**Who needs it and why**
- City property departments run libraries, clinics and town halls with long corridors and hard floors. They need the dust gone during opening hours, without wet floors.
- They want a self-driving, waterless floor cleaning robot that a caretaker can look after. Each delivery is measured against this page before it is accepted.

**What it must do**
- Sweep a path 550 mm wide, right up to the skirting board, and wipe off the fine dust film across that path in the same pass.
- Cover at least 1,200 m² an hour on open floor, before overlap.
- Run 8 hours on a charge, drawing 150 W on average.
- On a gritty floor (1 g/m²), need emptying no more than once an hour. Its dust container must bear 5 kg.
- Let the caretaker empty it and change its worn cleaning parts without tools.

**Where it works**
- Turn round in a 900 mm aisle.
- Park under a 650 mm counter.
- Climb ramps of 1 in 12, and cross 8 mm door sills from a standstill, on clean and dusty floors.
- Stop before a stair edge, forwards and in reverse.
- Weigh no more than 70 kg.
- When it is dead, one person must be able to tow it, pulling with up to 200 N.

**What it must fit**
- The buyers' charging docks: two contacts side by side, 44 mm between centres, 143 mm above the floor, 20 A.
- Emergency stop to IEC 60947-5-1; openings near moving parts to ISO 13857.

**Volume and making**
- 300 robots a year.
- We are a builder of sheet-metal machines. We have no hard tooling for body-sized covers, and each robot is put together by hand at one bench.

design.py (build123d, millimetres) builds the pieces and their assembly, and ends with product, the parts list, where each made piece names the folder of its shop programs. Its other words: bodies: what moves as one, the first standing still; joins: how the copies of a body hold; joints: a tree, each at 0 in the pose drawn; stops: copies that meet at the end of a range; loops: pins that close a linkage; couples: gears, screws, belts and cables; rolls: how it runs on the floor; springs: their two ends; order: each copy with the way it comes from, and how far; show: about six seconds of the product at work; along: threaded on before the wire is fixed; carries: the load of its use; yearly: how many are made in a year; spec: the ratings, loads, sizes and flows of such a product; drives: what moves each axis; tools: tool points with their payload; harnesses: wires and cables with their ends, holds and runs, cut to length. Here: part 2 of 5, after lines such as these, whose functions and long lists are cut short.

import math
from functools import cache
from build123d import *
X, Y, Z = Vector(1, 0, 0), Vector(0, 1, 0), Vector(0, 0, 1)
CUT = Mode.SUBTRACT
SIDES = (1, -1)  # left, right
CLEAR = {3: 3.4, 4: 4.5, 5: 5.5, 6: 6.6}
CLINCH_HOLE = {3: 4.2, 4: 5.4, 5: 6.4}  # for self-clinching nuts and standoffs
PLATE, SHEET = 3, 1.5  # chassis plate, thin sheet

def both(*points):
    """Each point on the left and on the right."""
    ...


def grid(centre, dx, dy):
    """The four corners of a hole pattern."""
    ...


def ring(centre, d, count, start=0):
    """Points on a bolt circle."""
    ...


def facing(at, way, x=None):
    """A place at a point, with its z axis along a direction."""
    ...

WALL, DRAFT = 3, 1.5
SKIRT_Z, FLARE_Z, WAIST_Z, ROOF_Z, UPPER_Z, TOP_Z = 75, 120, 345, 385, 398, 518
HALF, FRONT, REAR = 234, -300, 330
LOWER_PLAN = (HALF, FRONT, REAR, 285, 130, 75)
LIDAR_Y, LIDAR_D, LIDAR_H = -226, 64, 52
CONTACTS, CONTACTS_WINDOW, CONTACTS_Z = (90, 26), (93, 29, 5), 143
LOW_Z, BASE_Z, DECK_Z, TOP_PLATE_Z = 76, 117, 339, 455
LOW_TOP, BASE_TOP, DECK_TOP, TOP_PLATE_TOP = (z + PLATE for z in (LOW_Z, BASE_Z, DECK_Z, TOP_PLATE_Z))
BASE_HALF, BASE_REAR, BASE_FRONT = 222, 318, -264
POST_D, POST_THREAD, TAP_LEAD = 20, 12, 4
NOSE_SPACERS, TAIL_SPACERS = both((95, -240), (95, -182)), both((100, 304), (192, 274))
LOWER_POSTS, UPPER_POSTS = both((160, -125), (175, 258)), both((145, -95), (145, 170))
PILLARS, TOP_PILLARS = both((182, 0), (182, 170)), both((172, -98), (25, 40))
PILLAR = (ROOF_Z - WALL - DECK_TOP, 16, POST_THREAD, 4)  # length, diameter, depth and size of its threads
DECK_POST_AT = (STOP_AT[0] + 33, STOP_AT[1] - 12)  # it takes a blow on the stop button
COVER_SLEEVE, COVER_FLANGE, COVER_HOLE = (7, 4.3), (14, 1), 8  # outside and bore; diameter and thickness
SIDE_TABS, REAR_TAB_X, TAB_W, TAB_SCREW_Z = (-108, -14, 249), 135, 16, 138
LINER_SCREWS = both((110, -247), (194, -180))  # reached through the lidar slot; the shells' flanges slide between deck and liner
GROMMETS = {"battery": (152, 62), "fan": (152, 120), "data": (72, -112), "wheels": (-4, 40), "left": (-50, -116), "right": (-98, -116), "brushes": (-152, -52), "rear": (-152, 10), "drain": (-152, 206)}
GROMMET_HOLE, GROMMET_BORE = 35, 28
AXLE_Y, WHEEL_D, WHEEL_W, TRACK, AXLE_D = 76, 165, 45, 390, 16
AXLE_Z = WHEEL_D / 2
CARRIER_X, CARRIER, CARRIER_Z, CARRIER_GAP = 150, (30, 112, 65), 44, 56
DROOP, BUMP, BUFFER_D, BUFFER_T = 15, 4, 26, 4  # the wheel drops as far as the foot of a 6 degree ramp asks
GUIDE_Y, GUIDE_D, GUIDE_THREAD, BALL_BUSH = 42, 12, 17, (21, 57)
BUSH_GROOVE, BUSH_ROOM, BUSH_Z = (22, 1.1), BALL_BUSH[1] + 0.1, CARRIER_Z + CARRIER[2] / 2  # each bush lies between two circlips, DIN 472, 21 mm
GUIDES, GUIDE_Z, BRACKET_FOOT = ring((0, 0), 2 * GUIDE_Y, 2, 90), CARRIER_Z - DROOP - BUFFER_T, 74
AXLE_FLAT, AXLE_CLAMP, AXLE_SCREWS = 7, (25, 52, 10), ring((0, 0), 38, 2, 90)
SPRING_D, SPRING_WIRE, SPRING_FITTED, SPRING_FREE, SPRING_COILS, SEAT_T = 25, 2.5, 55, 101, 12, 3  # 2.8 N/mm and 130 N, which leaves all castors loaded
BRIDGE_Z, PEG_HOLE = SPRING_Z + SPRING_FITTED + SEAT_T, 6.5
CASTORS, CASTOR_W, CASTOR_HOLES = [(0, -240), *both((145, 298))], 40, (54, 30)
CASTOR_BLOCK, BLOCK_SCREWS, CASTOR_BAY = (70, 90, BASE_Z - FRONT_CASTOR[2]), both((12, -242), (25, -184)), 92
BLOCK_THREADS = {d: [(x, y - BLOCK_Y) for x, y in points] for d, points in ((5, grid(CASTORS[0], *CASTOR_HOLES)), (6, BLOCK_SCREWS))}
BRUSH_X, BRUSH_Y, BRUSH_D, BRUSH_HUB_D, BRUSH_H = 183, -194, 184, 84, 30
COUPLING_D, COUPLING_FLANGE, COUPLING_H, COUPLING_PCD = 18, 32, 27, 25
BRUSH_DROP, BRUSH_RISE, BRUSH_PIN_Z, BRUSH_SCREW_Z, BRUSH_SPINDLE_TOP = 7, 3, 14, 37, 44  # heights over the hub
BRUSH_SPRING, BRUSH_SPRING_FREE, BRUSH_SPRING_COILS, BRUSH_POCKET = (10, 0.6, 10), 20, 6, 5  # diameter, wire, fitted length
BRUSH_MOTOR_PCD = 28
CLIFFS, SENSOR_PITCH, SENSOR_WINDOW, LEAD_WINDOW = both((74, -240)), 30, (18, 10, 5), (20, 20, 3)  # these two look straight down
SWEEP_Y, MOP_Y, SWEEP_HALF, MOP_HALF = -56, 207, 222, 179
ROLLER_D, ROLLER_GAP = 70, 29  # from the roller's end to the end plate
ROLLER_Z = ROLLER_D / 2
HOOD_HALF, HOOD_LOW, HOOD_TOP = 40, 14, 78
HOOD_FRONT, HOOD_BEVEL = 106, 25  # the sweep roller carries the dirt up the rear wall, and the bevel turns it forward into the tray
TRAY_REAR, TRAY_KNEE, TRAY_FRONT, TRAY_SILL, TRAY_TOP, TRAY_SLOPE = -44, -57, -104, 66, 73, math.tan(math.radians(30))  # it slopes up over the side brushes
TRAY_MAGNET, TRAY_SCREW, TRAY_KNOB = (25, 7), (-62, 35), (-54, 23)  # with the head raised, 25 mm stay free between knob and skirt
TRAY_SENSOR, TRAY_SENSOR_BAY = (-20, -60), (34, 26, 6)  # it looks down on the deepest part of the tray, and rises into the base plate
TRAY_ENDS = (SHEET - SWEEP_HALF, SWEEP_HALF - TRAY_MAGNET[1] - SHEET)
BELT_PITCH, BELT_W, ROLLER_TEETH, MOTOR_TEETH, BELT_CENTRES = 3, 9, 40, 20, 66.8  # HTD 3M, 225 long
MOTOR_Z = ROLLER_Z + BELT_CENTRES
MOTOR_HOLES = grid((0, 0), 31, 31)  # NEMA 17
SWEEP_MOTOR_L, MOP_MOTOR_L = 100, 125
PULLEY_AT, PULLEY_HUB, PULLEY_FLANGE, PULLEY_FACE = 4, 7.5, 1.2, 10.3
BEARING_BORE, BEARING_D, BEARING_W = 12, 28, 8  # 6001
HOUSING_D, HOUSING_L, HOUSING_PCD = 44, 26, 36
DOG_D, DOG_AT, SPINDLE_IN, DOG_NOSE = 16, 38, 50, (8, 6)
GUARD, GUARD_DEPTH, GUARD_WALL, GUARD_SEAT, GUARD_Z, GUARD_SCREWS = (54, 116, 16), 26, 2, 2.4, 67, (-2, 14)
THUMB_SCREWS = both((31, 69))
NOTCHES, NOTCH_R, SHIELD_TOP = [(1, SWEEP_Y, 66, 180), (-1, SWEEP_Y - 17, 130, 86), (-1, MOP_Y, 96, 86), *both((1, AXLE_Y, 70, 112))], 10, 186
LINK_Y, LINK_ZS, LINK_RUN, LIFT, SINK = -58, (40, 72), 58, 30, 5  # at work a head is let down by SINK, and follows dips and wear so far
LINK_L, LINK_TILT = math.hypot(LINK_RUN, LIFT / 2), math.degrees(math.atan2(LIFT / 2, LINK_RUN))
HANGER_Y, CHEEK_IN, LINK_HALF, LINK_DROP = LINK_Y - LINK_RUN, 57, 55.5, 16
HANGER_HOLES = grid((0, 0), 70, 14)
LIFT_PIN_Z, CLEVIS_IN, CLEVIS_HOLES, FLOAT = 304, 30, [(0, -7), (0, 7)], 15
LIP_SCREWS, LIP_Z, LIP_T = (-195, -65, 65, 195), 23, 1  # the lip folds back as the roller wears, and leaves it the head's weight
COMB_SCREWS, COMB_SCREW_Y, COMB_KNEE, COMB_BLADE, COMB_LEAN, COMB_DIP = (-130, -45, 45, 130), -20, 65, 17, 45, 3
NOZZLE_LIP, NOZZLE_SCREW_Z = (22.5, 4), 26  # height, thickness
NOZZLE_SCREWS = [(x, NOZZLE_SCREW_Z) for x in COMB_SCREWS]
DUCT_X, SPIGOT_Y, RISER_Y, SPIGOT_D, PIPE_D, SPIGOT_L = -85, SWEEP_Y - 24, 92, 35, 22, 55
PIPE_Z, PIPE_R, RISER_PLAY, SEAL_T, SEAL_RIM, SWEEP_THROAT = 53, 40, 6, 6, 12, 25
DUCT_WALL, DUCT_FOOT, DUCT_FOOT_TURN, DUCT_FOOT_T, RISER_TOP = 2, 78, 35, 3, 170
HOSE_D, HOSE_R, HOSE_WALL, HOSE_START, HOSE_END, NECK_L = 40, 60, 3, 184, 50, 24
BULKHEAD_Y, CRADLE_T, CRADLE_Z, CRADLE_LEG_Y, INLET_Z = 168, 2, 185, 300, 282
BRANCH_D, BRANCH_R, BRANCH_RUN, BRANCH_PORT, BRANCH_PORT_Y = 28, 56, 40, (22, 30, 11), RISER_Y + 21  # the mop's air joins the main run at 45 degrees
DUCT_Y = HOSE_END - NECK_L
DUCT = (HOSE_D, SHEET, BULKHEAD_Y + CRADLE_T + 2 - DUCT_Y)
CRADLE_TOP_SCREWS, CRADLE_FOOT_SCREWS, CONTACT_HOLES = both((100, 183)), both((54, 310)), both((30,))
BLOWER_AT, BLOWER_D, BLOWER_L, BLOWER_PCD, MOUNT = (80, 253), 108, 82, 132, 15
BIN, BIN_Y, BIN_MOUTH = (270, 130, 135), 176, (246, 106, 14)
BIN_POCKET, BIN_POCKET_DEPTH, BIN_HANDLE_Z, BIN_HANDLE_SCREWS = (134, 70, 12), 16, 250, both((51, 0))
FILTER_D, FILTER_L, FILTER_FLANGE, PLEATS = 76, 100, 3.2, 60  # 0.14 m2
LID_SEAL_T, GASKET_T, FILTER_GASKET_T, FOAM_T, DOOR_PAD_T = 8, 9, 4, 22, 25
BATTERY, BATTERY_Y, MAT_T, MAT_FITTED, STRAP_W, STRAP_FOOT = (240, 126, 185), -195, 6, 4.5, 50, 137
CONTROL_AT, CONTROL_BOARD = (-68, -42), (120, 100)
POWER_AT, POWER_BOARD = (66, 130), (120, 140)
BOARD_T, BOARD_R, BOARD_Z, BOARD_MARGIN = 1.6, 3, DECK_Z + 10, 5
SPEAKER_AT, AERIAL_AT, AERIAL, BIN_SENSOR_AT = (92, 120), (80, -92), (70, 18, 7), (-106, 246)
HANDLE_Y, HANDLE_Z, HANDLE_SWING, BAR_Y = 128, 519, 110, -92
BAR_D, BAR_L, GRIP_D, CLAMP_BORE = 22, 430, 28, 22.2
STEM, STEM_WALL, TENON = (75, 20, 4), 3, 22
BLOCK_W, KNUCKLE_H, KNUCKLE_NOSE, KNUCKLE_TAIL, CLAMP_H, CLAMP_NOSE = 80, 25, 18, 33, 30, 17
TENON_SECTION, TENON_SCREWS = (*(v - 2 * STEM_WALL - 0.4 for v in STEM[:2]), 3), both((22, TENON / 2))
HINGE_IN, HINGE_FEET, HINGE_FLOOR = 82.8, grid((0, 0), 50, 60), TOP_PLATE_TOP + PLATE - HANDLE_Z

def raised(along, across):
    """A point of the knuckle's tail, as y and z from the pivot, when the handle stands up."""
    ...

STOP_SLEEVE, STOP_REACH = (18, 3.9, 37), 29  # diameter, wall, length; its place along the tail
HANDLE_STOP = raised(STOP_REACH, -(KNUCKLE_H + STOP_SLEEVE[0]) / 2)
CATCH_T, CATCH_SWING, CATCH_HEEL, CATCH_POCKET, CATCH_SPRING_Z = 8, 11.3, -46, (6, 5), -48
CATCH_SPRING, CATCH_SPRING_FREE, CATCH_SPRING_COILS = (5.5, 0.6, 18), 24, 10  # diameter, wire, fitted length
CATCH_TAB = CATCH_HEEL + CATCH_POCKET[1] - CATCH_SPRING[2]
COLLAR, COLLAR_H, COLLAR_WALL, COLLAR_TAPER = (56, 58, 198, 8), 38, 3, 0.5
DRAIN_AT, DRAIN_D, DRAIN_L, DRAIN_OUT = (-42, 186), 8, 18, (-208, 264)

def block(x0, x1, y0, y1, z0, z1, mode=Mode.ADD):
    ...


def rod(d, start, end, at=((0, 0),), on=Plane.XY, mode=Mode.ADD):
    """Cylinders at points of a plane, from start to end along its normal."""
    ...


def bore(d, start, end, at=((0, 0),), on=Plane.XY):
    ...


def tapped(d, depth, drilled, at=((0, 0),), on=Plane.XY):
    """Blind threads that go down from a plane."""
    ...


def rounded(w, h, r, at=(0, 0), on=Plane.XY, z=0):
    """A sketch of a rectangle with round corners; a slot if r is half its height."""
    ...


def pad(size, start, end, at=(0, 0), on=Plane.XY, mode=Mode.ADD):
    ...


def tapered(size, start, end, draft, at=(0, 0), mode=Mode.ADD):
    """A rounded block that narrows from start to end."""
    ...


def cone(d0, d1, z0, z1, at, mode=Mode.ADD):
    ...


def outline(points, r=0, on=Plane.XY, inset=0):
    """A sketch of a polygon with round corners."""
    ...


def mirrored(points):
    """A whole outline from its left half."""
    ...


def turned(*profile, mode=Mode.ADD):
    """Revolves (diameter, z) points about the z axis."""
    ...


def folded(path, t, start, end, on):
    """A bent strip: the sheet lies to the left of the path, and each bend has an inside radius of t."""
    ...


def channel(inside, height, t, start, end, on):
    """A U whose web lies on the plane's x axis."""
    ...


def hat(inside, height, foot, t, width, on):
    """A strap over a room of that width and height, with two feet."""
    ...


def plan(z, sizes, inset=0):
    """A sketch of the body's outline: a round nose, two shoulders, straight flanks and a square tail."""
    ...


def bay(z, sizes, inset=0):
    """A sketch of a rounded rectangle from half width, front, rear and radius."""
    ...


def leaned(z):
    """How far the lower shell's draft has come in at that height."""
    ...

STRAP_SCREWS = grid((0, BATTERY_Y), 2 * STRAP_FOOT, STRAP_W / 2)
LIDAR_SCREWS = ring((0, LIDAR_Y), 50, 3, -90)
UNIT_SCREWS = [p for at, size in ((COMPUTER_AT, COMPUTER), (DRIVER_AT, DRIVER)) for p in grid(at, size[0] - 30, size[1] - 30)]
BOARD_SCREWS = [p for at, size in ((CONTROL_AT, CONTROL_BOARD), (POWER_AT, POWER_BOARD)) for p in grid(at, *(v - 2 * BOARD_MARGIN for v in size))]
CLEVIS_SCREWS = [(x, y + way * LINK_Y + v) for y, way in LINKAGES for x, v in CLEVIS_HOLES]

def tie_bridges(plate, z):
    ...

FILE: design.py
def make_middle_deck():
    with BuildPart() as deck:
        extrude(plan(DECK_Z, LOWER_PLAN, leaned(WAIST_Z) + WALL + 2), PLATE)
        bore(CLEAR[6], DECK_Z, DECK_TOP, [*LOWER_POSTS, *UPPER_POSTS, DECK_POST_AT])
        bore(CLINCH_HOLE[4], DECK_Z, DECK_TOP, LINER_SCREWS)
        bore(CLEAR[4], DECK_Z, DECK_TOP, PILLARS + UNIT_SCREWS + CRADLE_TOP_SCREWS + CLEVIS_SCREWS)
        bore(CLINCH_HOLE[3], DECK_Z, DECK_TOP, BOARD_SCREWS)
        bore(CLEAR[3], DECK_Z, DECK_TOP, LIDAR_SCREWS)
        bore(GROMMET_HOLE, DECK_Z, DECK_TOP, GROMMETS.values())
        tie_bridges("Middle deck-1", DECK_Z)
        bore(24, DECK_Z, DECK_TOP, [(0, LIDAR_Y)])
    return deck.part


def hinge_feet():
    return [(x, HANDLE_Y - 8 + y) for x, y in HINGE_FEET]


def make_top_plate():
    with BuildPart() as plate:
        extrude(outline(mirrored([(184, -108), (184, -82), (118, -46), (57, -46), (57, 158), (158, 158), (158, 200)]), 4, Plane.XY.offset(TOP_PLATE_Z)), PLATE)
        channel(124, 26, PLATE, -148, 36, Plane((0, 0, TOP_PLATE_Z), X, -Y))  # flanges stiffen the spine
        folded([(196, TOP_PLATE_Z), (208, TOP_PLATE_Z), (208, TOP_PLATE_Z - 17)], PLATE, -152, 152, Plane.YZ)  # the rear arms
        folded([(-116, TOP_PLATE_Z - 17), (-116, TOP_PLATE_Z), (-104, TOP_PLATE_Z)], PLATE, -152, 152, Plane.YZ)  # and the front arms
        bore(CLEAR[6], TOP_PLATE_Z, TOP_PLATE_TOP, UPPER_POSTS)
        bore(CLEAR[5], TOP_PLATE_Z, TOP_PLATE_TOP, hinge_feet())
        bore(CLEAR[4], TOP_PLATE_Z, TOP_PLATE_TOP, TOP_PILLARS)
        bore(DRAIN_D + 5, TOP_PLATE_Z, TOP_PLATE_TOP, [DRAIN_AT])
    return plate.part


def post(length, d=POST_D, thread=POST_THREAD, size=6):
    with BuildPart() as bar:
        rod(d, 0, length)
        chamfer(bar.edges().filter_by(GeomType.CIRCLE), 0.5)
        for end in (Plane.XY.offset(length), Plane.YX):
            tapped(size, thread, thread + TAP_LEAD, on=end)
    return bar.part


def make_spacer():
    return post(BASE_Z - LOW_TOP)


def make_lower_post():
    return post(DECK_Z - BASE_TOP)


def make_upper_post():
    return post(TOP_PLATE_Z - DECK_TOP)


DECK_POST_L = TOP_Z - WALL - BUFFER_T - DECK_TOP


def make_deck_post():
    return post(DECK_POST_L)


def make_pillar():
    return post(*PILLAR)


def cover_sleeve(length):
    """The flange lies above z = 0."""
    with BuildPart() as sleeve:
        rod(COVER_FLANGE[0], 0, COVER_FLANGE[1])
        rod(COVER_SLEEVE[0], -length, 0)
        chamfer(sleeve.edges().group_by(Axis.Z)[0], 0.3)
        bore(COVER_SLEEVE[1], -length, COVER_FLANGE[1])
    return sleeve.part


def make_short_sleeve():
    return cover_sleeve(WALL)


def make_long_sleeve():
    return cover_sleeve(2 * WALL)


def make_castor_block():
    """It spreads a knock on the front castor over the base plate."""
    w, long, h = CASTOR_BLOCK
    with BuildPart() as piece:
        block(-w / 2, w / 2, -long / 2, long / 2, 0, h)
        for d, points in BLOCK_THREADS.items():
            bore(d, 0, h, points)
    return piece.part


def make_battery_strap():
    with BuildPart() as strap:
        hat(BATTERY[0] + 1.2, BATTERY[2] + MAT_FITTED - 2, STRAP_FOOT + 8, PLATE, STRAP_W, Plane.XZ)
        bore(CLEAR[5], 0, PLATE, [(x, y - BATTERY_Y) for x, y in STRAP_SCREWS])
    return strap.part


def make_battery_mat():
    with BuildPart() as mat:
        pad((BATTERY[0] - 2, BATTERY[1] - 2, 6), 0, MAT_T, (0, BATTERY_Y))
        bore(13, 0, MAT_T, NOSE_SPACERS + BLOCK_SCREWS)
    return mat.part


# ======== Suspension


def make_wheel_bracket():
    """It hangs under the base plate (z = 0) and holds the feet of the rods."""
    depth = BASE_Z - GUIDE_Z
    with BuildPart() as bracket:
        hat(CARRIER[1] + 4, depth, BRACKET_FOOT + 8, PLATE, CARRIER[0], Plane((0, 0, 0), Y, -X))
        bore(CLEAR[6], -depth - PLATE, -depth, GUIDES)
        bore(CLINCH_HOLE[5], -PLATE, 0, ring((0, 0), 2 * BRACKET_FOOT, 2, 90))
    return bracket.part


def make_guide_rod():
    return post(BASE_Z - GUIDE_Z, GUIDE_D, GUIDE_THREAD)


CARRIER_LOW, CARRIER_TOP, CARRIER_SEAT = CARRIER_Z - AXLE_Z, CARRIER_Z + CARRIER[2] - AXLE_Z, AXLE_FLAT - 0.5
CARRIER_GROOVES = [BUSH_Z - AXLE_Z + z for z in (BUSH_ROOM / 2, -BUSH_ROOM / 2 - BUSH_GROOVE[1])]  # their lower flanks


def make_wheel_carrier():
    """Origin on the axle, which is laid in from above with its cable and plug."""
    w, long, _ = CARRIER
    with BuildPart() as carrier:
        block(-w / 2, w / 2, -long / 2, long / 2, CARRIER_LOW, CARRIER_TOP)
        bore(BALL_BUSH[0], CARRIER_LOW, CARRIER_TOP, GUIDES)  # H7
        chamfer(carrier.edges().filter_by(GeomType.CIRCLE), 0.5)
        for z in CARRIER_GROOVES:
            bore(BUSH_GROOVE[0], z, z + BUSH_GROOVE[1], GUIDES)
        block(-w, w, -CARRIER_GAP / 2, CARRIER_GAP / 2, CARRIER_SEAT, CARRIER_TOP, CUT)
        block(-w, w, -AXLE_D / 2, AXLE_D / 2, 0, CARRIER_TOP, CUT)
        bore(AXLE_D, -w, w, on=Plane.YZ)  # H7
        tapped(6, GUIDE_THREAD, GUIDE_THREAD + TAP_LEAD, AXLE_SCREWS, Plane.XY.offset(CARRIER_SEAT))
    return carrier.part


def make_axle_clamp():
    """It bears on the axle's flat, and carries the spring."""
    w, long, h = AXLE_CLAMP
    with BuildPart() as clamp:
        block(-w / 2, w / 2, -long / 2, long / 2, 0, h)
        bore(CLEAR[6], 0, h, AXLE_SCREWS)
        bore(PEG_HOLE, 0, h)
    return clamp.part


def make_spring_bridge():
    """With the wheel hanging, a hand's 50 N bring it down until its two screws reach the rods."""
    with BuildPart() as bridge:
        hat(50, BRIDGE_Z - BASE_TOP, GUIDE_Y + 8, PLATE, CARRIER[0], Plane.YZ)
        bore(CLEAR[6], 0, PLATE, GUIDES)
        bore(PEG_HOLE, PLATE, BRIDGE_Z)
    return bridge.part


def make_wheel_spring():
    with BuildPart() as spring:
        rod(SPRING_D, 0, SPRING_FITTED)
        bore(SPRING_D - 2 * SPRING_WIRE, 0, SPRING_FITTED)
    return spring.part


SEAT_PEG, SEAT_NOSE = (6.3, 3), (18, 8)  # diameter, length


def make_spring_seat():
    with BuildPart() as seat:
        rod(SEAT_PEG[0], -SEAT_PEG[1], 0)
        rod(SPRING_D, 0, SEAT_T)
        rod(SEAT_NOSE[0], SEAT_T, SEAT_T + SEAT_NOSE[1])
        chamfer(seat.edges().group_by(Axis.Z)[-1] + seat.edges().group_by(Axis.Z)[0], 0.5)
    return seat.part


def tube(d, wall, length):
    with BuildPart() as piece:
        rod(d, 0, length)
        bore(d - 2 * wall, 0, length)
    return piece.part


SPIGOT, HANDLEBAR = (SPIGOT_D, SHEET, SPIGOT_L), (BAR_D, 3, BAR_L - 6)


def make_stop_buffer():
    return tube(BUFFER_D, (BUFFER_D - GUIDE_D) / 2, BUFFER_T)


# Pins of bright bar: diameter, and the width that the two DIN 6799 clips enclose
LINK_PIN, LIFT_PIN, HANDLE_PIN = [(d, inside + 2 * PLATE + 1) for d, inside in ((8, 2 * CHEEK_IN), (8, CLEVIS_IN), (10, HINGE_IN))]
GROOVES, PIN_END = {8: (6, 0.8), 10: (8, 1.1)}, 3.5  # groove diameter and width; length beyond the clip's seat


def pin(d, span):
    root, width = GROOVES[d]
    with BuildPart() as piece:
        rod(d, -span / 2 - PIN_END, span / 2 + PIN_END)
        chamfer(piece.edges().filter_by(GeomType.CIRCLE), 0.5)
        for s in SIDES:
            turned((root, s * span / 2), (d, s * span / 2), (d, s * (span / 2 + width)), (root, s * (span / 2 + width)), mode=CUT)
    return piece.part


def make_link_pin():
    return pin(*LINK_PIN)


def make_lift_pin():
    return pin(*LIFT_PIN)


def make_handle_pin():
    return pin(*HANDLE_PIN)


# ======== Side brushes

COUPLING_PILOT, COUPLING_T, COUPLING_BORE, BRUSH_SHAFT = (16, 4), 5, 12, 8
COUPLING_SLOT, COUPLING_SLOT_Z = (4.3, 4 + BRUSH_DROP + BRUSH_RISE, 3), BRUSH_PIN_Z + (BRUSH_DROP - BRUSH_RISE) / 2
BRUSH_SPINDLE = (COUPLING_BORE - 0.15, BRUSH_SPRING[2] - BRUSH_POCKET, COUPLING_H + BRUSH_RISE)  # diameter (with room for the coupling's coats), foot and shoulder of its shank


def make_brush_spindle():
    d, foot, shoulder = BRUSH_SPINDLE
    with BuildPart() as shaft:
        rod(d, foot, shoulder)
        rod(COUPLING_D, shoulder, BRUSH_SPINDLE_TOP)
        chamfer(shaft.edges().group_by(Axis.Z)[0], 0.5)
        bore(BRUSH_SHAFT, foot, BRUSH_SPINDLE_TOP)  # H7, for the gear motor's shaft
        chamfer(shaft.edges().group_by(Axis.Z)[-1], 0.5)
        bore(4, 0, COUPLING_D, [(0, BRUSH_SCREW_Z)], Plane.YZ)
        bore(4, -d, d, [(0, BRUSH_PIN_Z)], Plane.YZ)
    return shaft.part


def make_brush_coupling():
    """Hard anodised, undyed, and sealed with PTFE, so that its slot slides on the pin under the brush's torque."""
    with BuildPart() as coupling:
        rod(COUPLING_PILOT[0], -COUPLING_PILOT[1], 0)
        rod(COUPLING_FLANGE, 0, COUPLING_T)
        rod(COUPLING_D, COUPLING_T, COUPLING_H)
        chamfer(coupling.edges().group_by(Axis.Z)[-1] + coupling.edges().group_by(Axis.Z)[0], 0.5)
        bore(COUPLING_BORE, -COUPLING_PILOT[1], COUPLING_H)  # H7, for the spindle
        chamfer(coupling.edges().group_by(Axis.Z)[-1].sort_by(SortBy.RADIUS)[0], 0.5)
        bore(CLEAR[3], 0, COUPLING_T, ring((0, 0), COUPLING_PCD, 3, 30))
        pad(COUPLING_SLOT, -COUPLING_D, COUPLING_D, (0, COUPLING_SLOT_Z), Plane.YZ, CUT)
    return coupling.part


def make_brush_spring():
    return tube(*BRUSH_SPRING)


# ======== Cleaning heads


def make_sweep_hood():
    bevel = [(HOOD_HALF, HOOD_TOP - HOOD_BEVEL), (HOOD_HALF - HOOD_BEVEL, HOOD_TOP)]
    with BuildPart() as piece:
        folded([(HOOD_HALF, HOOD_LOW), *bevel, (-HOOD_FRONT, HOOD_TOP), (-HOOD_FRONT, HOOD_TOP - 20)], SHEET, PLATE - SWEEP_HALF, SWEEP_HALF, Plane.YZ)
        bore(SWEEP_THROAT, ROLLER_D, HOOD_TOP, [(DUCT_X, SPIGOT_Y - SWEEP_Y)])
        pad(SENSOR_WINDOW, ROLLER_D, HOOD_TOP, TRAY_SENSOR, mode=CUT)
        bore(CLINCH_HOLE[3], ROLLER_D, HOOD_TOP, ring(TRAY_SENSOR, SENSOR_PITCH, 2))
        bore(CLINCH_HOLE[3], -HOOD_HALF, 0, [(x, LIP_Z) for x in LIP_SCREWS], Plane.XZ)
    return piece.part


def make_mop_hood():
    """Its front wall, the comb, the pile and the nozzle lip shut in a channel of 130 mm2, open only at its ends and at the pipe."""
    with BuildPart() as piece:
        folded([(HOOD_HALF, HOOD_LOW), (HOOD_HALF, HOOD_TOP), (-HOOD_HALF, HOOD_TOP), (-HOOD_HALF, HOOD_LOW)], SHEET, PLATE - MOP_HALF, MOP_HALF, Plane.YZ)
        bore(PIPE_D - 2 * SHEET, 0, HOOD_HALF, [(DUCT_X, PIPE_Z)], Plane.XZ)
        bore(CLEAR[3], ROLLER_D, HOOD_TOP, [(x, COMB_SCREW_Y) for x in COMB_SCREWS])
        bore(CLEAR[3], 0, HOOD_HALF, NOZZLE_SCREWS, Plane.XZ)
    return piece.part


def make_mop_pipe():
    with BuildPart() as pipe:
        with BuildLine(Plane.YZ):
            FilletPolyline((RISER_Y, HOOD_TOP + SPIGOT_L), (RISER_Y, PIPE_Z), (MOP_Y - HOOD_HALF, PIPE_Z), radius=PIPE_R)
        with BuildSketch(Plane((0, RISER_Y, HOOD_TOP + SPIGOT_L))):
            Circle(PIPE_D / 2)
            Circle(PIPE_D / 2 - SHEET, mode=CUT)
        sweep()
    return pipe.part


def tray_floor(front, out=0, play=0):
    """The tray's underside from a place on its slope to the rear wall, or a line outside it."""
    knee, low = TRAY_KNEE - play, HOOD_LOW + SHEET - out
    return [(front, low + (knee - front) * TRAY_SLOPE), (knee, low), (TRAY_REAR + out + play / 2, low)]


TRAY_SECTION = [(TRAY_FRONT, TRAY_TOP), *tray_floor(TRAY_FRONT), (TRAY_REAR, TRAY_SILL)]
TRAY_END = [*TRAY_SECTION, (TRAY_KNEE, TRAY_TOP)]


def make_debris_tray():
    """It holds 0.9 litres of grit and litter up to 2 mm under its sill, and is drawn out on the right under the skirt."""
    with BuildPart() as tray:
        folded(TRAY_SECTION, SHEET, *TRAY_ENDS, Plane.YZ)
    return tray.part


def tray_wall(screw):
    with BuildPart() as end:
        extrude(outline(TRAY_END, 2 * SHEET), SHEET)
        bore(CLEAR[4], 0, SHEET, [screw])
    return end.part


def make_tray_end():
    return tray_wall(TRAY_SCREW)


def make_tray_face():
    return tray_wall(TRAY_KNOB)


def make_tray_rail():
    *floor, rear = tray_floor(TRAY_KNEE - 24, SHEET, 1)
    with BuildPart() as rail:
        folded([*floor, rear, (rear[0], rear[1] + 14)], SHEET, PLATE - SWEEP_HALF, SWEEP_HALF, Plane.YZ)
    return rail.part


def housing_screws():
    return ring((0, ROLLER_Z), HOUSING_PCD, 3, 90)


END_PLATE = [(HOOD_HALF + 3, 9), (HOOD_HALF + 3, HOOD_TOP + 3)]
MOP_NOSE = mirrored(END_PLATE)[2:]


def sweep_nose(front):
    """The front of an end plate that also shuts the tray's room."""
    (_, low), (_, top) = END_PLATE
    return [(-front, top), *tray_floor(-front, HOOD_LOW + SHEET - low)[:2]]


def drive_plate(nose):
    """Flat: x runs to the robot's rear, y up. Its tongue shuts the notch over the belt guard."""
    with BuildPart() as plate:
        extrude(outline([*END_PLATE, *mirrored([(GUARD[0] / 2, END_PLATE[1][1]), (GUARD[0] / 2, SHIELD_TOP)]), *nose], 4), PLATE)
        bore(23, 0, PLATE, [(0, ROLLER_Z)])
        bore(CLEAR[3], 0, PLATE, housing_screws())
        bore(3, 0, PLATE, [(0, GUARD_Z + v) for v in GUARD_SCREWS])
        pad((22.4, 25, 12), 0, PLATE, (0, MOTOR_Z), mode=CUT)  # the motor slides to tension the belt
        for u, v in MOTOR_HOLES:
            pad((CLEAR[3], 5.4, 2), 0, PLATE, (u, MOTOR_Z + v), mode=CUT)
    return plate.part


def make_sweep_drive_plate():
    return drive_plate(sweep_nose(HOOD_FRONT))


def make_mop_drive_plate():
    return drive_plate(MOP_NOSE)


def idler_frame(nose, window=None):
    with BuildPart() as frame:
        extrude(outline([*END_PLATE, *nose], 2), PLATE)
        pad((ROLLER_D + 4, 2 * ROLLER_D + 4, ROLLER_D), 0, PLATE, mode=CUT)  # the roller comes out through this arch
        bore(CLINCH_HOLE[4], 0, PLATE, THUMB_SCREWS)
        if window:
            extrude(outline(window, SHEET, inset=-0.8), PLATE, mode=CUT)
    return frame.part


def make_sweep_idler_frame():
    return idler_frame(sweep_nose(HOOD_FRONT + 3), TRAY_END)


def make_mop_idler_frame():
    return idler_frame(MOP_NOSE)


def make_roller_door():
    with BuildPart() as door:
        extrude(outline(mirrored(END_PLATE), 4), PLATE)
        bore(23, 0, PLATE, [(0, ROLLER_Z)])
        bore(CLEAR[3], 0, PLATE, housing_screws())
        bore(CLEAR[4], 0, PLATE, THUMB_SCREWS)
    return door.part


HOUSING_SEAT, HOUSING_ROOM, FLINGER = 2 * BEARING_W + 0.2, (23, 19), (22, -18.5, -16.5)  # the flinger makes a labyrinth in that room


def make_bearing_housing():
    """Its open end lies on z = 0, against the end plate."""
    with BuildPart() as housing:
        turned((HOUSING_D - 1, 0), (HOUSING_D, -0.5), (HOUSING_D, 0.5 - HOUSING_L), (HOUSING_D - 1, -HOUSING_L), (DOG_D + 1, -HOUSING_L),
               (DOG_D + 1, -HOUSING_ROOM[1]), (HOUSING_ROOM[0], -HOUSING_ROOM[1]), (HOUSING_ROOM[0], -HOUSING_SEAT), (BEARING_D, -HOUSING_SEAT), (BEARING_D, -0.5), (BEARING_D + 1, 0))
        tapped(3, 7, 10, ring((0, 0), HOUSING_PCD, 3, 90))
    return housing.part


CIRCLIP_GROOVE = (11.5, 1.1)  # DIN 471, 12 mm
DRIVE_STEPS, IDLER_STEPS = [(BEARING_BORE, PULLEY_AT), (10, 23)], [(BEARING_BORE, PLATE)]  # diameter, end


def spindle(steps):
    """z = 0 is the inner face of the end plate."""
    with BuildPart() as shaft:
        turned((0, -SPINDLE_IN), (DOG_NOSE[0], -SPINDLE_IN), (DOG_D, DOG_NOSE[1] - SPINDLE_IN), (DOG_D, -2 * BEARING_W), (0, -2 * BEARING_W))  # its cone finds the roller
        rod(*FLINGER)
        for d, end in steps:
            rod(d, -2 * BEARING_W, end)
            chamfer(shaft.edges().group_by(Axis.Z)[-1], 0.5)
        turned((CIRCLIP_GROOVE[0], 0), (DOG_D, 0), (DOG_D, CIRCLIP_GROOVE[1]), CIRCLIP_GROOVE, mode=CUT)
        bore(4, -DOG_D, DOG_D, [(0, -DOG_AT)], Plane.YZ)  # reamed for the driving pin
    return shaft.part


def make_drive_spindle():
    return spindle(DRIVE_STEPS)


def make_idler_spindle():
    return spindle(IDLER_STEPS)


@cache
def guard_body(wall=0):
    """The belt guard's outside, or the room in it; two wells take its screws."""
    w, h, r = GUARD
    with BuildPart() as body:
        tapered((w - 2 * wall, h - 2 * wall, r - wall), 0, GUARD_DEPTH - wall, DRAFT)
        fillet(body.edges().group_by(Axis.Z)[-1], 4 - wall)
        cone(7.2 + 2 * wall, 8.4 + 2 * wall, 0 if wall else GUARD_SEAT, GUARD_DEPTH, [(0, v) for v in GUARD_SCREWS], CUT)
        floors, mouths = body.edges().filter_by(lambda e: e.is_closed).group_by(Axis.Z)
        fillet(mouths, 3 - wall)
        if not wall:
            fillet(floors, 0.7)
    return body.part


def make_belt_guard():
    with BuildPart() as guard:
        add(guard_body())
        add(guard_body(GUARD_WALL), mode=CUT)
        bore(CLEAR[3], 0, GUARD_SEAT, [(0, v) for v in GUARD_SCREWS])
    return guard.part


def make_head_bracket():
    with BuildPart() as bracket:
        channel(2 * CHEEK_IN, 28, PLATE, -LINK_ZS[1] - 10, 10 - LINK_ZS[0], Plane((0, -HOOD_HALF, 0), X, -Z))
        fillet(bracket.edges().filter_by(Axis.X).group_by(Axis.Y)[0], 6)
        bore(8.1, -2 * CHEEK_IN, 2 * CHEEK_IN, [(LINK_Y, z) for z in LINK_ZS], Plane.YZ)
        pad((48, 24, 2), HOOD_HALF, HOOD_HALF + PLATE, (0, HOOD_TOP + 5), Plane.XZ, CUT)
        folded([(-HOOD_HALF, HOOD_TOP - 9), (-HOOD_HALF, HOOD_TOP), (0, HOOD_TOP)], PLATE, -20, 20, Plane.YZ)  # a tongue that lies on the hood's roof
    return bracket.part


def make_link_hanger():
    with BuildPart() as hanger:
        channel(2 * CHEEK_IN, BASE_Z - LINK_ZS[0] - LIFT / 2 + 10, PLATE, -15, 15, Plane((0, 0, BASE_Z), X, Y))
        fillet(hanger.edges().filter_by(Axis.X).group_by(Axis.Z)[0], 8)
        bore(8.1, -2 * CHEEK_IN, 2 * CHEEK_IN, [(0, z + LIFT / 2) for z in LINK_ZS], Plane.YZ)
        bore(CLINCH_HOLE[5], BASE_Z - PLATE, BASE_Z, HANGER_HOLES)
    return hanger.part


def make_lift_link():
    """Origin on the hanger's pin; a channel, so that the head stays level."""
    with BuildPart() as link:
        channel(2 * (LINK_HALF - PLATE), LINK_DROP + 9, PLATE, -LINK_L - 9, 9, Plane((0, 0, -LINK_DROP), X, -Y))
        fillet(link.edges().filter_by(Axis.X).group_by(Axis.Z)[-1], 8)
        bore(10, -CHEEK_IN, CHEEK_IN, [(0, 0), (LINK_L, 0)], Plane.YZ)  # H7, for the bushes
    return link.part


def make_lift_clevis():
    drop = DECK_Z - LIFT_PIN_Z
    with BuildPart() as clevis:
        channel(CLEVIS_IN, drop + 9, PLATE, -14, 14, Plane((0, 0, drop), X, Y))
        fillet(clevis.edges().filter_by(Axis.X).group_by(Axis.Z)[0], 6)
        pad((8.3, 8.1 + FLOAT, 5), -CLEVIS_IN, CLEVIS_IN, (0, FLOAT / 2), Plane.YZ, CUT)  # the pin rides up when the head rests on the floor
        bore(CLINCH_HOLE[4], drop - PLATE, drop, CLEVIS_HOLES)
    return clevis.part


def lip_strip(low, t):
    with BuildPart() as strip:
        pad((2 * SWEEP_HALF - 14, LIP_Z + 7 - low, 2), 0, t, (0, (LIP_Z + 7 + low) / 2))
        bore(CLEAR[3], 0, t, [(x, LIP_Z) for x in LIP_SCREWS])
    return strip.part


def make_pickup_lip():
    return lip_strip(1, LIP_T)


def make_lip_strip():
    return lip_strip(LIP_Z - 7, SHEET)

def make_mop_comb():
    """Its blade roofs the lint channel, and its teeth lie wholly in the pile."""
    roof, wall, half = HOOD_TOP - SHEET, SHEET - HOOD_HALF, MOP_HALF - ROLLER_GAP
    tip = ring((wall, COMB_KNEE), 2 * COMB_BLADE, 1, -COMB_LEAN)[0]
    with BuildPart() as comb:
        folded([(COMB_SCREW_Y + 6, roof), (wall, roof), (wall, COMB_KNEE), tip], SHEET, -half, half, Plane.YZ)
        with Locations(Pos(0, *tip) * Rot(-COMB_LEAN, 0, 0)):
            with GridLocations(12, 0, 24, 1):
                Box(5, 2 * COMB_DIP, 4 * SHEET, mode=CUT)
        bore(CLINCH_HOLE[3], roof - SHEET, roof, [(x, COMB_SCREW_Y) for x in COMB_SCREWS])
    return comb.part


def make_nozzle_lip():
    """The lint channel's floor, level with the pipe's bore. The rising pile slides along its face, so that nothing drops back."""
    high, t = NOZZLE_LIP
    with BuildPart() as lip:
        pad((2 * (MOP_HALF - ROLLER_GAP), high, 2), 0, t, (0, PIPE_Z - PIPE_D / 2 + SHEET - high / 2))
        bore(3, 0, t, NOZZLE_SCREWS)
    return lip.part


def make_spigot():
    return tube(*SPIGOT)


# ======== Air path


@cache
def socket_body(d, neck, wall=0):
    """The outside of a socket, or the room in it: a cup that squeezes the felt, a barrel in which a head's pipe of that diameter rides, and a neck."""
    cup, barrel, neck = (v - 2 * wall for v in (d + 2 * (SEAL_RIM + DUCT_WALL) + 1, d + RISER_PLAY + 2 * DUCT_WALL, neck))
    seat, shoulder, throat = 0.8 * SEAL_T + DUCT_WALL - wall, RISER_TOP - BASE_TOP, HOSE_START - BASE_TOP
    with BuildPart() as body:
        turned((0, 0), (cup + 0.2, 0), (cup, seat), (barrel + 1, seat), (barrel, shoulder), (neck, throat), (neck - 0.5, throat + NECK_L), (0, throat + NECK_L))
        fillet(body.edges().filter_by(GeomType.CIRCLE).group_by(Axis.Z)[1], 0.6)
    return body.part


def riser_socket(d, neck):
    with BuildPart() as piece:
        tapered((DUCT_FOOT + 14, 20, 7), 0, DUCT_FOOT_T, DRAFT)
        add(socket_body(d, neck))
        add(socket_body(d, neck, DUCT_WALL), mode=CUT)
        bore(CLEAR[4], 0, DUCT_FOOT_T, ring((0, 0), DUCT_FOOT, 2))
    return piece.part


HOSE_SOCKET, PIPE_SOCKET = (SPIGOT_D, HOSE_D), (PIPE_D, BRANCH_D - 2 * SHEET - 0.1)


def make_hose_socket():
    return riser_socket(*HOSE_SOCKET)


def make_pipe_socket():
    return riser_socket(*PIPE_SOCKET)


def make_suction_duct():
    """The main run, along z, with the branch's port toward +y. With the bin out, it is open from the door for a brush."""
    with BuildPart() as duct:
        rod(HOSE_D, 0, DUCT[2])
        bore(HOSE_D - 2 * SHEET, 0, DUCT[2])
        pad(BRANCH_PORT, -HOSE_D, 0, (0, BRANCH_PORT_Y - DUCT_Y), Plane.XZ, CUT)
    return duct.part


def make_duct_branch():
    with BuildPart() as branch:
        with BuildLine(Plane.YZ):
            FilletPolyline((0, HOSE_START), (0, INLET_Z - BRANCH_RUN), (BRANCH_RUN, INLET_Z), radius=BRANCH_R)
        with BuildSketch(Plane.XY.offset(HOSE_START)):
            Circle(BRANCH_D / 2)
            Circle(BRANCH_D / 2 - SHEET, mode=CUT)
        sweep()
        bore(HOSE_D, -2 * BRANCH_RUN, BRANCH_D, [(0, INLET_Z)], Plane.XZ)  # coped to the main run
    return branch.part


def felt_seal(d):
    """The pipe slides in it, and squeezes it by 2 mm as the links swing."""
    return tube(d + 2 * SEAL_RIM, SEAL_RIM + 0.25, SEAL_T)


def make_duct_seal():
    return felt_seal(SPIGOT_D)


def make_pipe_seal():
    return felt_seal(PIPE_D)


def blower_mounts():
    return ring(BLOWER_AT, BLOWER_PCD, 3)


def make_bin_cradle():
    under, guide = CRADLE_Z - CRADLE_T, BIN[0] / 2 + 2
    with BuildPart() as cradle:
        folded([(BULKHEAD_Y + 24, DECK_Z), (BULKHEAD_Y, DECK_Z), (BULKHEAD_Y, under), (CRADLE_LEG_Y - CRADLE_T, under), (CRADLE_LEG_Y - CRADLE_T, BASE_TOP), (BASE_REAR + 1, BASE_TOP)],
               CRADLE_T, -130, 130, Plane.YZ)
        for s in SIDES:  # the leg is narrower than the shelf
            block(s * 64, s * 131, CRADLE_LEG_Y - 6, REAR, BASE_Z, CRADLE_Z + 1, CUT)
        channel(2 * guide, 22, CRADLE_T, 10 - CRADLE_LEG_Y, -BULKHEAD_Y - 28, Plane((0, 0, under), X, -Y))
        pad((60, 40, 10), -BULKHEAD_Y - CRADLE_T, -BULKHEAD_Y, (blower_mounts()[0][0] - 18, BLOWER_AT[1]), Plane.XZ)
        for d, at in ((HOSE_D + 2, [(DUCT_X, INLET_Z)]), (CLEAR[4], blower_mounts())):
            bore(d, -BULKHEAD_Y - CRADLE_T, -BULKHEAD_Y, at, Plane.XZ)
        for x, long in both((5, 42), (15, 30)):  # a grille that keeps fingers from the impeller, to ISO 13857
            pad((7.5, long, 4), -BULKHEAD_Y - CRADLE_T, -BULKHEAD_Y, (BLOWER_AT[0] + x, BLOWER_AT[1]), Plane.XZ, CUT)
        bore(CLEAR[4], -CRADLE_LEG_Y, CRADLE_T - CRADLE_LEG_Y, [(x, CONTACTS_Z) for x, in CONTACT_HOLES], Plane.XZ)
        pad((28, 16, 4), -CRADLE_LEG_Y, CRADLE_T - CRADLE_LEG_Y, (0, CONTACTS_Z), Plane.XZ, CUT)
        pad(LIFT_WINDOW, -BULKHEAD_Y - CRADLE_T, -BULKHEAD_Y, (0, LIFT_WINDOW_Z), Plane.XZ, CUT)  # the mop lift's gearbox floats past it
        pad((17, 10, 5), -BULKHEAD_Y - CRADLE_T, -BULKHEAD_Y, BIN_SENSOR_AT, Plane.XZ, CUT)
        bore(CLINCH_HOLE[3], -BULKHEAD_Y - CRADLE_T, -BULKHEAD_Y, ring(BIN_SENSOR_AT, SENSOR_PITCH, 2), Plane.XZ)
        bore(CLINCH_HOLE[4], DECK_Z - CRADLE_T, DECK_Z, CRADLE_TOP_SCREWS)
        bore(CLEAR[5], BASE_TOP, BASE_TOP + CRADLE_T, CRADLE_FOOT_SCREWS)
    return cradle.part


def make_lift_cap():
    """It closes the mop lift's window toward the bin, and leaves the gearbox 3 mm."""
    w, h, r = LIFT_WINDOW
    with BuildPart() as cap:
        pad((w + 16, h + 16, r), 0, CRADLE_T)
    return cap.part


AT_BIN_HANDLE = facing((0, BIN_Y + BIN[1] - BIN_POCKET_DEPTH, BIN_HANDLE_Z), Y, -X)


@cache
def bin_body(wall=0):
    """A pocket in its rear face takes the handle."""
    (w, long, h), (wide, high, r) = BIN, BIN_POCKET
    with BuildPart() as body:
        block(wall - w / 2, w / 2 - wall, BIN_Y + wall, BIN_Y + long - wall, CRADLE_Z + wall, CRADLE_Z + h - wall)
        fillet(body.edges(), 8 - wall)
        loft([rounded(wide + 2 * out, high + 2 * out, r + out, on=AT_BIN_HANDLE, z=z - wall) for z, out in ((0, wall - 1), (BIN_POCKET_DEPTH, wall))], ruled=True, mode=CUT)
        floor, *_, rim = body.edges(Select.LAST).group_by(Axis.Y)
        fillet(floor, 4 + wall)
        fillet(rim, 5 - wall)
    return body.part


def make_dust_bin():
    top = CRADLE_Z + BIN[2]
    with BuildPart() as box:
        add(bin_body())
        add(bin_body(WALL), mode=CUT)
        pad(BIN_MOUTH, top - WALL, top, (0, BIN_Y + BIN[1] / 2), mode=CUT)
        bore(HOSE_D, -BIN_Y - WALL, -BIN_Y, [(DUCT_X, INLET_Z)], Plane.XZ)
        bore(FILTER_D, -BIN_Y - WALL, -BIN_Y, [BLOWER_AT], Plane.XZ)
        bore(CLEAR[4], -WALL, 0, BIN_HANDLE_SCREWS, AT_BIN_HANDLE)
    return box.part


def make_bin_handle():
    """It stands out so far that a bin put in back to front keeps the door open."""
    with BuildPart() as handle:
        hat(74, 27, 58, PLATE, 20, Plane.XZ)
        bore(CLEAR[4], 0, PLATE, BIN_HANDLE_SCREWS)
    return handle.part


def make_bin_lid():
    w, h, r = BIN_MOUTH
    with BuildPart() as lid:
        pad((w + 20, h + 20, r + 10), 0, WALL)
    return lid.part


def make_lid_seal():
    """A ring of closed-cell foam under the lid that plugs into the bin's mouth."""
    w, h, r = BIN_MOUTH
    with BuildPart() as seal:
        pad((w + 4, h + 4, r + 2), 0, LID_SEAL_T)
        pad((w - 10, h - 10, r - 5), 0, LID_SEAL_T, mode=CUT)
    return seal.part


def make_inlet_gasket():
    return tube(62, 12, GASKET_T)


def make_filter_gasket():
    return tube(70, 12, FILTER_GASKET_T)


def make_blower_gasket():
    return tube(76, 16, FOAM_T)


# ======== Handle


def tenon(start, end):
    """It plugs into the stem, along z."""
    pad(TENON_SECTION, start, end)
    bore(5, -STEM[1], STEM[1], [(x, (start + end) / 2) for x, _ in TENON_SCREWS], Plane.XZ)


def make_handle_knuckle():
    """Origin on the pivot; z points along the stem, y up."""
    with BuildPart() as knuckle:
        pad((BLOCK_W, KNUCKLE_H, 3), -KNUCKLE_TAIL, KNUCKLE_NOSE)
        tenon(KNUCKLE_NOSE, KNUCKLE_NOSE + TENON)
        bore(12, -BLOCK_W, BLOCK_W, on=Plane.YZ)  # H7, for the bushes
    return knuckle.part


def make_bar_clamp():
    with BuildPart() as clamp:
        pad((BLOCK_W, CLAMP_H, 3), -CLAMP_NOSE, KNUCKLE_NOSE)
        tenon(KNUCKLE_NOSE, KNUCKLE_NOSE + TENON)
        bore(CLAMP_BORE, -BLOCK_W, BLOCK_W, on=Plane.YZ)
        chamfer([e for e in clamp.edges(Select.LAST) if e.is_closed], 0.5)
        bore(5, -CLAMP_NOSE, 0, [(x, 0) for x, _ in TENON_SCREWS])  # set screws on the bar
    return clamp.part


STEM_L = HANDLE_Y - BAR_Y - 2 * KNUCKLE_NOSE
STEM_SCREWS = [(x, z) for x, v in TENON_SCREWS for z in (v, STEM_L - v)]


def make_handle_stem():
    w, h, r = STEM
    with BuildPart() as stem:
        pad(STEM, 0, STEM_L)
        pad((w - 2 * STEM_WALL, h - 2 * STEM_WALL, r - STEM_WALL), 0, STEM_L, mode=CUT)
        bore(CLEAR[5], -h, 0, [p for p in STEM_SCREWS if p[1] < TENON], Plane.XZ)
        bore(CLEAR[5], 0, h, [p for p in STEM_SCREWS if p[1] > TENON], Plane.XZ)
    return stem.part


def make_handlebar():
    return tube(*HANDLEBAR)


def make_hinge_bracket():
    """Origin on the pivot."""
    foot = HINGE_FLOOR - PLATE
    with BuildPart() as bracket:
        channel(HINGE_IN, 11 - foot, PLATE, -30, 46, Plane((0, 0, foot), X, -Y))
        extrude(outline([(-46, foot - 9), (-46, -12), (-22, -6), (-13, 11), (13, 11), (30, -20), (30, foot - 9)], 5, Plane.YZ), BLOCK_W, both=True, mode=Mode.INTERSECT)
        folded([(CATCH_TAB - PLATE, CATCH_SPRING_Z + 7), (CATCH_TAB - PLATE, foot), (-40, foot)], PLATE, -TAB_W / 2, TAB_W / 2, Plane.YZ)
        bore(4, -CATCH_TAB, PLATE - CATCH_TAB, [(0, CATCH_SPRING_Z)], Plane.XZ)  # a screw here guides the catch's spring
        bore(10.1, -BLOCK_W, BLOCK_W, [(0, 0), HANDLE_STOP], Plane.YZ)
        bore(CLINCH_HOLE[5], foot, foot + PLATE, [(x, y - HANDLE_Y) for x, y in hinge_feet()])
    return bracket.part


def make_handle_catch():
    """Flat, from the handle's pivot. The descending tail rides over the ramp, and the tooth springs up behind it; a finger on the pad frees it."""
    face, tip, clear = KNUCKLE_H / 2 + 0.5, KNUCKLE_TAIL - 4.5, KNUCKLE_TAIL + 3
    heel = [(HANDLE_STOP[0] - 7, HANDLE_STOP[1]), (CATCH_HEEL, -40), (CATCH_HEEL, HINGE_FLOOR), (CATCH_HEEL + 5, HINGE_FLOOR), (-30, -50), (14, -50)]
    finger_pad = [(38, -36), (38, -28), (26, -28), (16, -38)]
    hook = [raised(*p) for p in ((tip + 4, face + 9), (tip, face + 2.5), (tip, face), (clear, face), (clear, -face), (STOP_REACH + 3, -face - 3))]
    with BuildPart() as catch:
        extrude(outline([*heel, *finger_pad, *hook], 0.8), CATCH_T)
        rod(STOP_SLEEVE[0] - 1, 0, CATCH_T, [HANDLE_STOP])
        bore(10.1, 0, CATCH_T, [HANDLE_STOP])
        bore(CATCH_POCKET[0], CATCH_HEEL, CATCH_HEEL + CATCH_POCKET[1], [(CATCH_SPRING_Z, CATCH_T / 2)], Plane.YZ)
    return catch.part


def make_catch_spring():
    return tube(*CATCH_SPRING)


def make_stop_sleeve():
    return tube(*STOP_SLEEVE)


def make_drip_collar():
    """Sealed onto the top plate round the hinge. What runs in through the hinge's opening leaves by a hose under the robot."""
    half, _, rear, r = COLLAR
    with BuildPart() as collar:
        loft([bay(0, COLLAR), bay(COLLAR_H, COLLAR, COLLAR_TAPER)], ruled=True)
        loft([bay(0, COLLAR, COLLAR_WALL), bay(COLLAR_H, COLLAR, COLLAR_WALL - COLLAR_TAPER)], ruled=True, mode=CUT)
        extrude(bay(0, (half, 2 * DRAIN_AT[1] - rear, rear, r), 1), SHEET)
        cone(DRAIN_D - 0.4, DRAIN_D, -DRAIN_L, 0, [DRAIN_AT])
        cone(DRAIN_D - 2.8, DRAIN_D - 2.4, -DRAIN_L, SHEET, [DRAIN_AT], CUT)
    return collar.part


# ======== Boards


def board(size):
    with BuildPart() as laminate:
        pad((*size, BOARD_R), 0, BOARD_T)
        bore(3.2, 0, BOARD_T, grid((0, 0), *(v - 2 * BOARD_MARGIN for v in size)))
    return laminate.part


def make_control_board():
    return board(CONTROL_BOARD)


def make_power_board():
    return board(POWER_BOARD)


# ======== Bought units


def sockets(table):
    for _, size, at, way in table.values():
        mouth = Plane(at, X if way.Y else Y, way)
        pad((*size, 0.8), -8, 0, on=mouth, mode=CUT)
        pad((size[0] - 3, 0.8, 0.2), -8, -1.5, on=mouth)  # row of contacts


def make_hub_motor_axle():  # z points out of the robot, from the wheel's middle
    face = CARRIER_X + CARRIER[0] / 2 - TRACK / 2
    end = face - CARRIER[0] - 2
    with BuildPart() as axle:
        rod(120, -14, 14)  # stator
        rod(22, face, WHEEL_W / 2)
        rod(AXLE_D, end, face)
        chamfer(axle.edges().group_by(Axis.Z)[0], 0.8)
        block(-AXLE_D, AXLE_D, AXLE_FLAT, AXLE_D, end, face - 1, CUT)
        bore(10.1, 12, WHEEL_W)
        bore(14.1, 9.9, 12.1)
        block(-6.5, 6.5, 6, 14.5, 8, 14, CUT)  # seat of the release switch
    return axle.part


def make_brake_release():  # a quarter turn of this cam holds the brake open
    with BuildPart() as knob:
        rod(14, 10, 12)
        block(5.5, 7, -7, 7, 10, 12, CUT)  # this flat lets the switch open
        rod(10, 12, WHEEL_W / 2 + 1)
        pad((40, 10, 4), WHEEL_W / 2 + 1, WHEEL_W / 2 + 10)
    return knob.part


def make_release_switch():  # the cam holds it closed only while the brake can act
    with BuildPart() as switch:
        block(-6.5, 6.5, 8, 14.5, 8, 14)
        block(-0.6, 0.6, 7, 8, 10, 12)  # plunger
    return switch.part


def make_hub_motor_wheel():
    half = WHEEL_W / 2
    with BuildPart() as wheel:
        rod(WHEEL_D, -half, half)
        fillet(wheel.edges().filter_by(GeomType.CIRCLE), 9)
        for s in SIDES:  # side covers and tread grooves
            turned((60, s * half), (64, s * (half - 2)), (126, s * (half - 2)), (130, s * half), mode=CUT)
            turned((WHEEL_D - 4, s * 5), (WHEEL_D, s * 5), (WHEEL_D, s * 8), (WHEEL_D - 4, s * 8), mode=CUT)
        bore(121, -14.2, 14.2)
        bore(22.1, -half, half)
    return wheel.part


def make_castor_plate():  # origin on its top face
    with BuildPart() as plate:
        pad((CASTOR_HOLES[0] + 12, CASTOR_HOLES[1] + 14, 5), -3, 0)
        rod(38, -9, -3)
        rod(10, -15.2, -9)
        rod(16, -17, -15.2)
        bore(CLEAR[5], -3, 0, grid((0, 0), *CASTOR_HOLES))
    return plate.part


def make_castor_fork(d, trail, height):  # origin on the floor under the swivel
    with BuildPart() as fork:
        rod(38, height - 22, height - 9.1)
        extrude(outline([(-14, height - 19), (trail - 9, d / 2 - 8), (trail + 9, d / 2 - 8), (18, height - 19)], 2, Plane.YZ), 2, both=True)
        rod(8, -CASTOR_W / 2, CASTOR_W / 2, [(trail, d / 2)], Plane.YZ)
        for s in SIDES:
            rod(14, s * (CASTOR_W / 2 - 2), s * CASTOR_W / 2, [(trail, d / 2)], Plane.YZ)
        bore(10.1, height - 15.1, height)
        bore(16.2, height - 17.2, height - 15.1)
    return fork.part


def make_castor_wheel(d):  # one of the twins
    with BuildPart() as wheel:
        rod(d, 2.2, CASTOR_W / 2)
        fillet(wheel.edges().filter_by(GeomType.CIRCLE), 2.5)
        bore(8.1, 0, CASTOR_W)
        bore(d - 20, CASTOR_W / 2 - 2.2, CASTOR_W)
    return wheel.part


def make_side_brush():
    """A hub with a dense cone of bristles."""
    with BuildPart() as brush:
        turned((0, 18), (BRUSH_HUB_D - 14, 18), (BRUSH_D - 26, 0), (BRUSH_D, 0), (BRUSH_D, 2), (BRUSH_HUB_D, BRUSH_H - 4), (BRUSH_HUB_D - 4, BRUSH_H), (0, BRUSH_H))
        with PolarLocations(BRUSH_D / 2, 36):
            Box(BRUSH_D - BRUSH_HUB_D - 8, 0.8, 2 * BRUSH_H, mode=CUT)  # between the tufts
        bore(COUPLING_PILOT[0] + 0.2, BRUSH_H - BRUSH_POCKET, BRUSH_H)
        bore(3, BRUSH_H - 8, BRUSH_H, ring((0, 0), COUPLING_PCD, 3, 30))
    return brush.part


def make_brush_motor():  # 36 mm planetary gear motor; its face is z = 0
    with BuildPart() as motor:
        turned((0, -90), (34, -90), (35.8, -89), (35.8, -33), (36, -33), (36, 0), (22, 0), (22, 2.5), (8.2, 2.5), (8.2, -7), (0, -7))
        bore(3, -7, 0, ring((0, 0), BRUSH_MOTOR_PCD, 4))
        rod(11, -92, -90)  # rear bearing
    return motor.part


def flat_shaft(d, length, flat):
    with BuildPart() as shaft:
        rod(d, -6.9, length)
        chamfer(shaft.edges().group_by(Axis.Z)[-1], 0.4)
        block(flat, d, -d, d, 4, length, CUT)
    return shaft.part


def make_brush_motor_shaft():
    return flat_shaft(BRUSH_SHAFT, 20, 3)


def roller_motor(length):  # 42 mm brushless motor; its face is z = 0
    with BuildPart() as motor:
        block(-21, 21, -21, 21, -length, 0)
        chamfer(motor.edges().filter_by(Axis.Z), 3)
        for z in (-12, 24 - length):  # joints of the end shield and the driver's cap
            turned((41, z), (70, z), (70, z + 1), (41, z + 1), mode=CUT)
        rod(22, 0, 2)
        bore(6.1, -7, 2)
        bore(3, -7, 0, MOTOR_HOLES)
    return motor.part


def make_sweep_motor():
    return roller_motor(SWEEP_MOTOR_L)


def make_mop_motor():
    return roller_motor(MOP_MOTOR_L)


def make_roller_motor_shaft():
    return flat_shaft(6, 23, 2.5)


BELT_LAND, BELT_BACK = 0.38, 0.8  # inside and outside the pitch line


def pitch_radius(teeth):
    return teeth * BELT_PITCH / (2 * math.pi)


def pulley(teeth, hub, flange, hole, screw):
    tip, face = pitch_radius(teeth) - BELT_LAND, PULLEY_HUB + PULLEY_FLANGE
    with BuildPart() as wheel:
        with BuildSketch(Plane.XY.offset(face)):
            Circle(tip)
            with PolarLocations(tip, teeth):
                SlotOverall(2.6, 2, mode=CUT)
        extrude(amount=PULLEY_FACE)
        rod(hub, 0, PULLEY_HUB)
        for z in (PULLEY_HUB, face + PULLEY_FACE):
            rod(flange, z, z + PULLEY_FLANGE)
        bore(hole, 0, 3 * PULLEY_FACE)
        bore(screw, 0, hub, [(0, PULLEY_HUB / 2)], Plane.YZ)
    return wheel.part


def make_roller_pulley():
    return pulley(ROLLER_TEETH, 28, 42, 10, 5)


def make_motor_pulley():
    return pulley(MOTOR_TEETH, 14, 23, 6, 4)


def make_timing_belt():
    """Round the roller's pulley at the origin and the motor's above it; the teeth of the two free runs are drawn."""
    r1, r2 = pitch_radius(ROLLER_TEETH), pitch_radius(MOTOR_TEETH)
    lean = math.asin((r1 - r2) / BELT_CENTRES)
    out, along = Vector(math.cos(lean), math.sin(lean)), Vector(-math.sin(lean), math.cos(lean))
    with BuildPart() as belt:
        with BuildSketch():
            for h, mode in ((BELT_BACK, Mode.ADD), (-BELT_LAND, CUT)):
                a, b = out * (r1 + h), out * (r2 + h) + Y * BELT_CENTRES
                with BuildLine():
                    Line(a, b)
                    ThreePointArc(b, (0, BELT_CENTRES + r2 + h), (-b.X, b.Y))
                    Line((-b.X, b.Y), (-a.X, a.Y))
                    ThreePointArc((-a.X, a.Y), (0, -r1 - h), a)
                make_face(mode=mode)
            teeth = [out * (r1 - 0.6) + along * (k * BELT_PITCH) for k in range(3, 21)]
            with Locations(*both(*[(p.X, p.Y) for p in teeth])):
                Circle(0.9)
        extrude(amount=BELT_W / 2, both=True)
    return belt.part
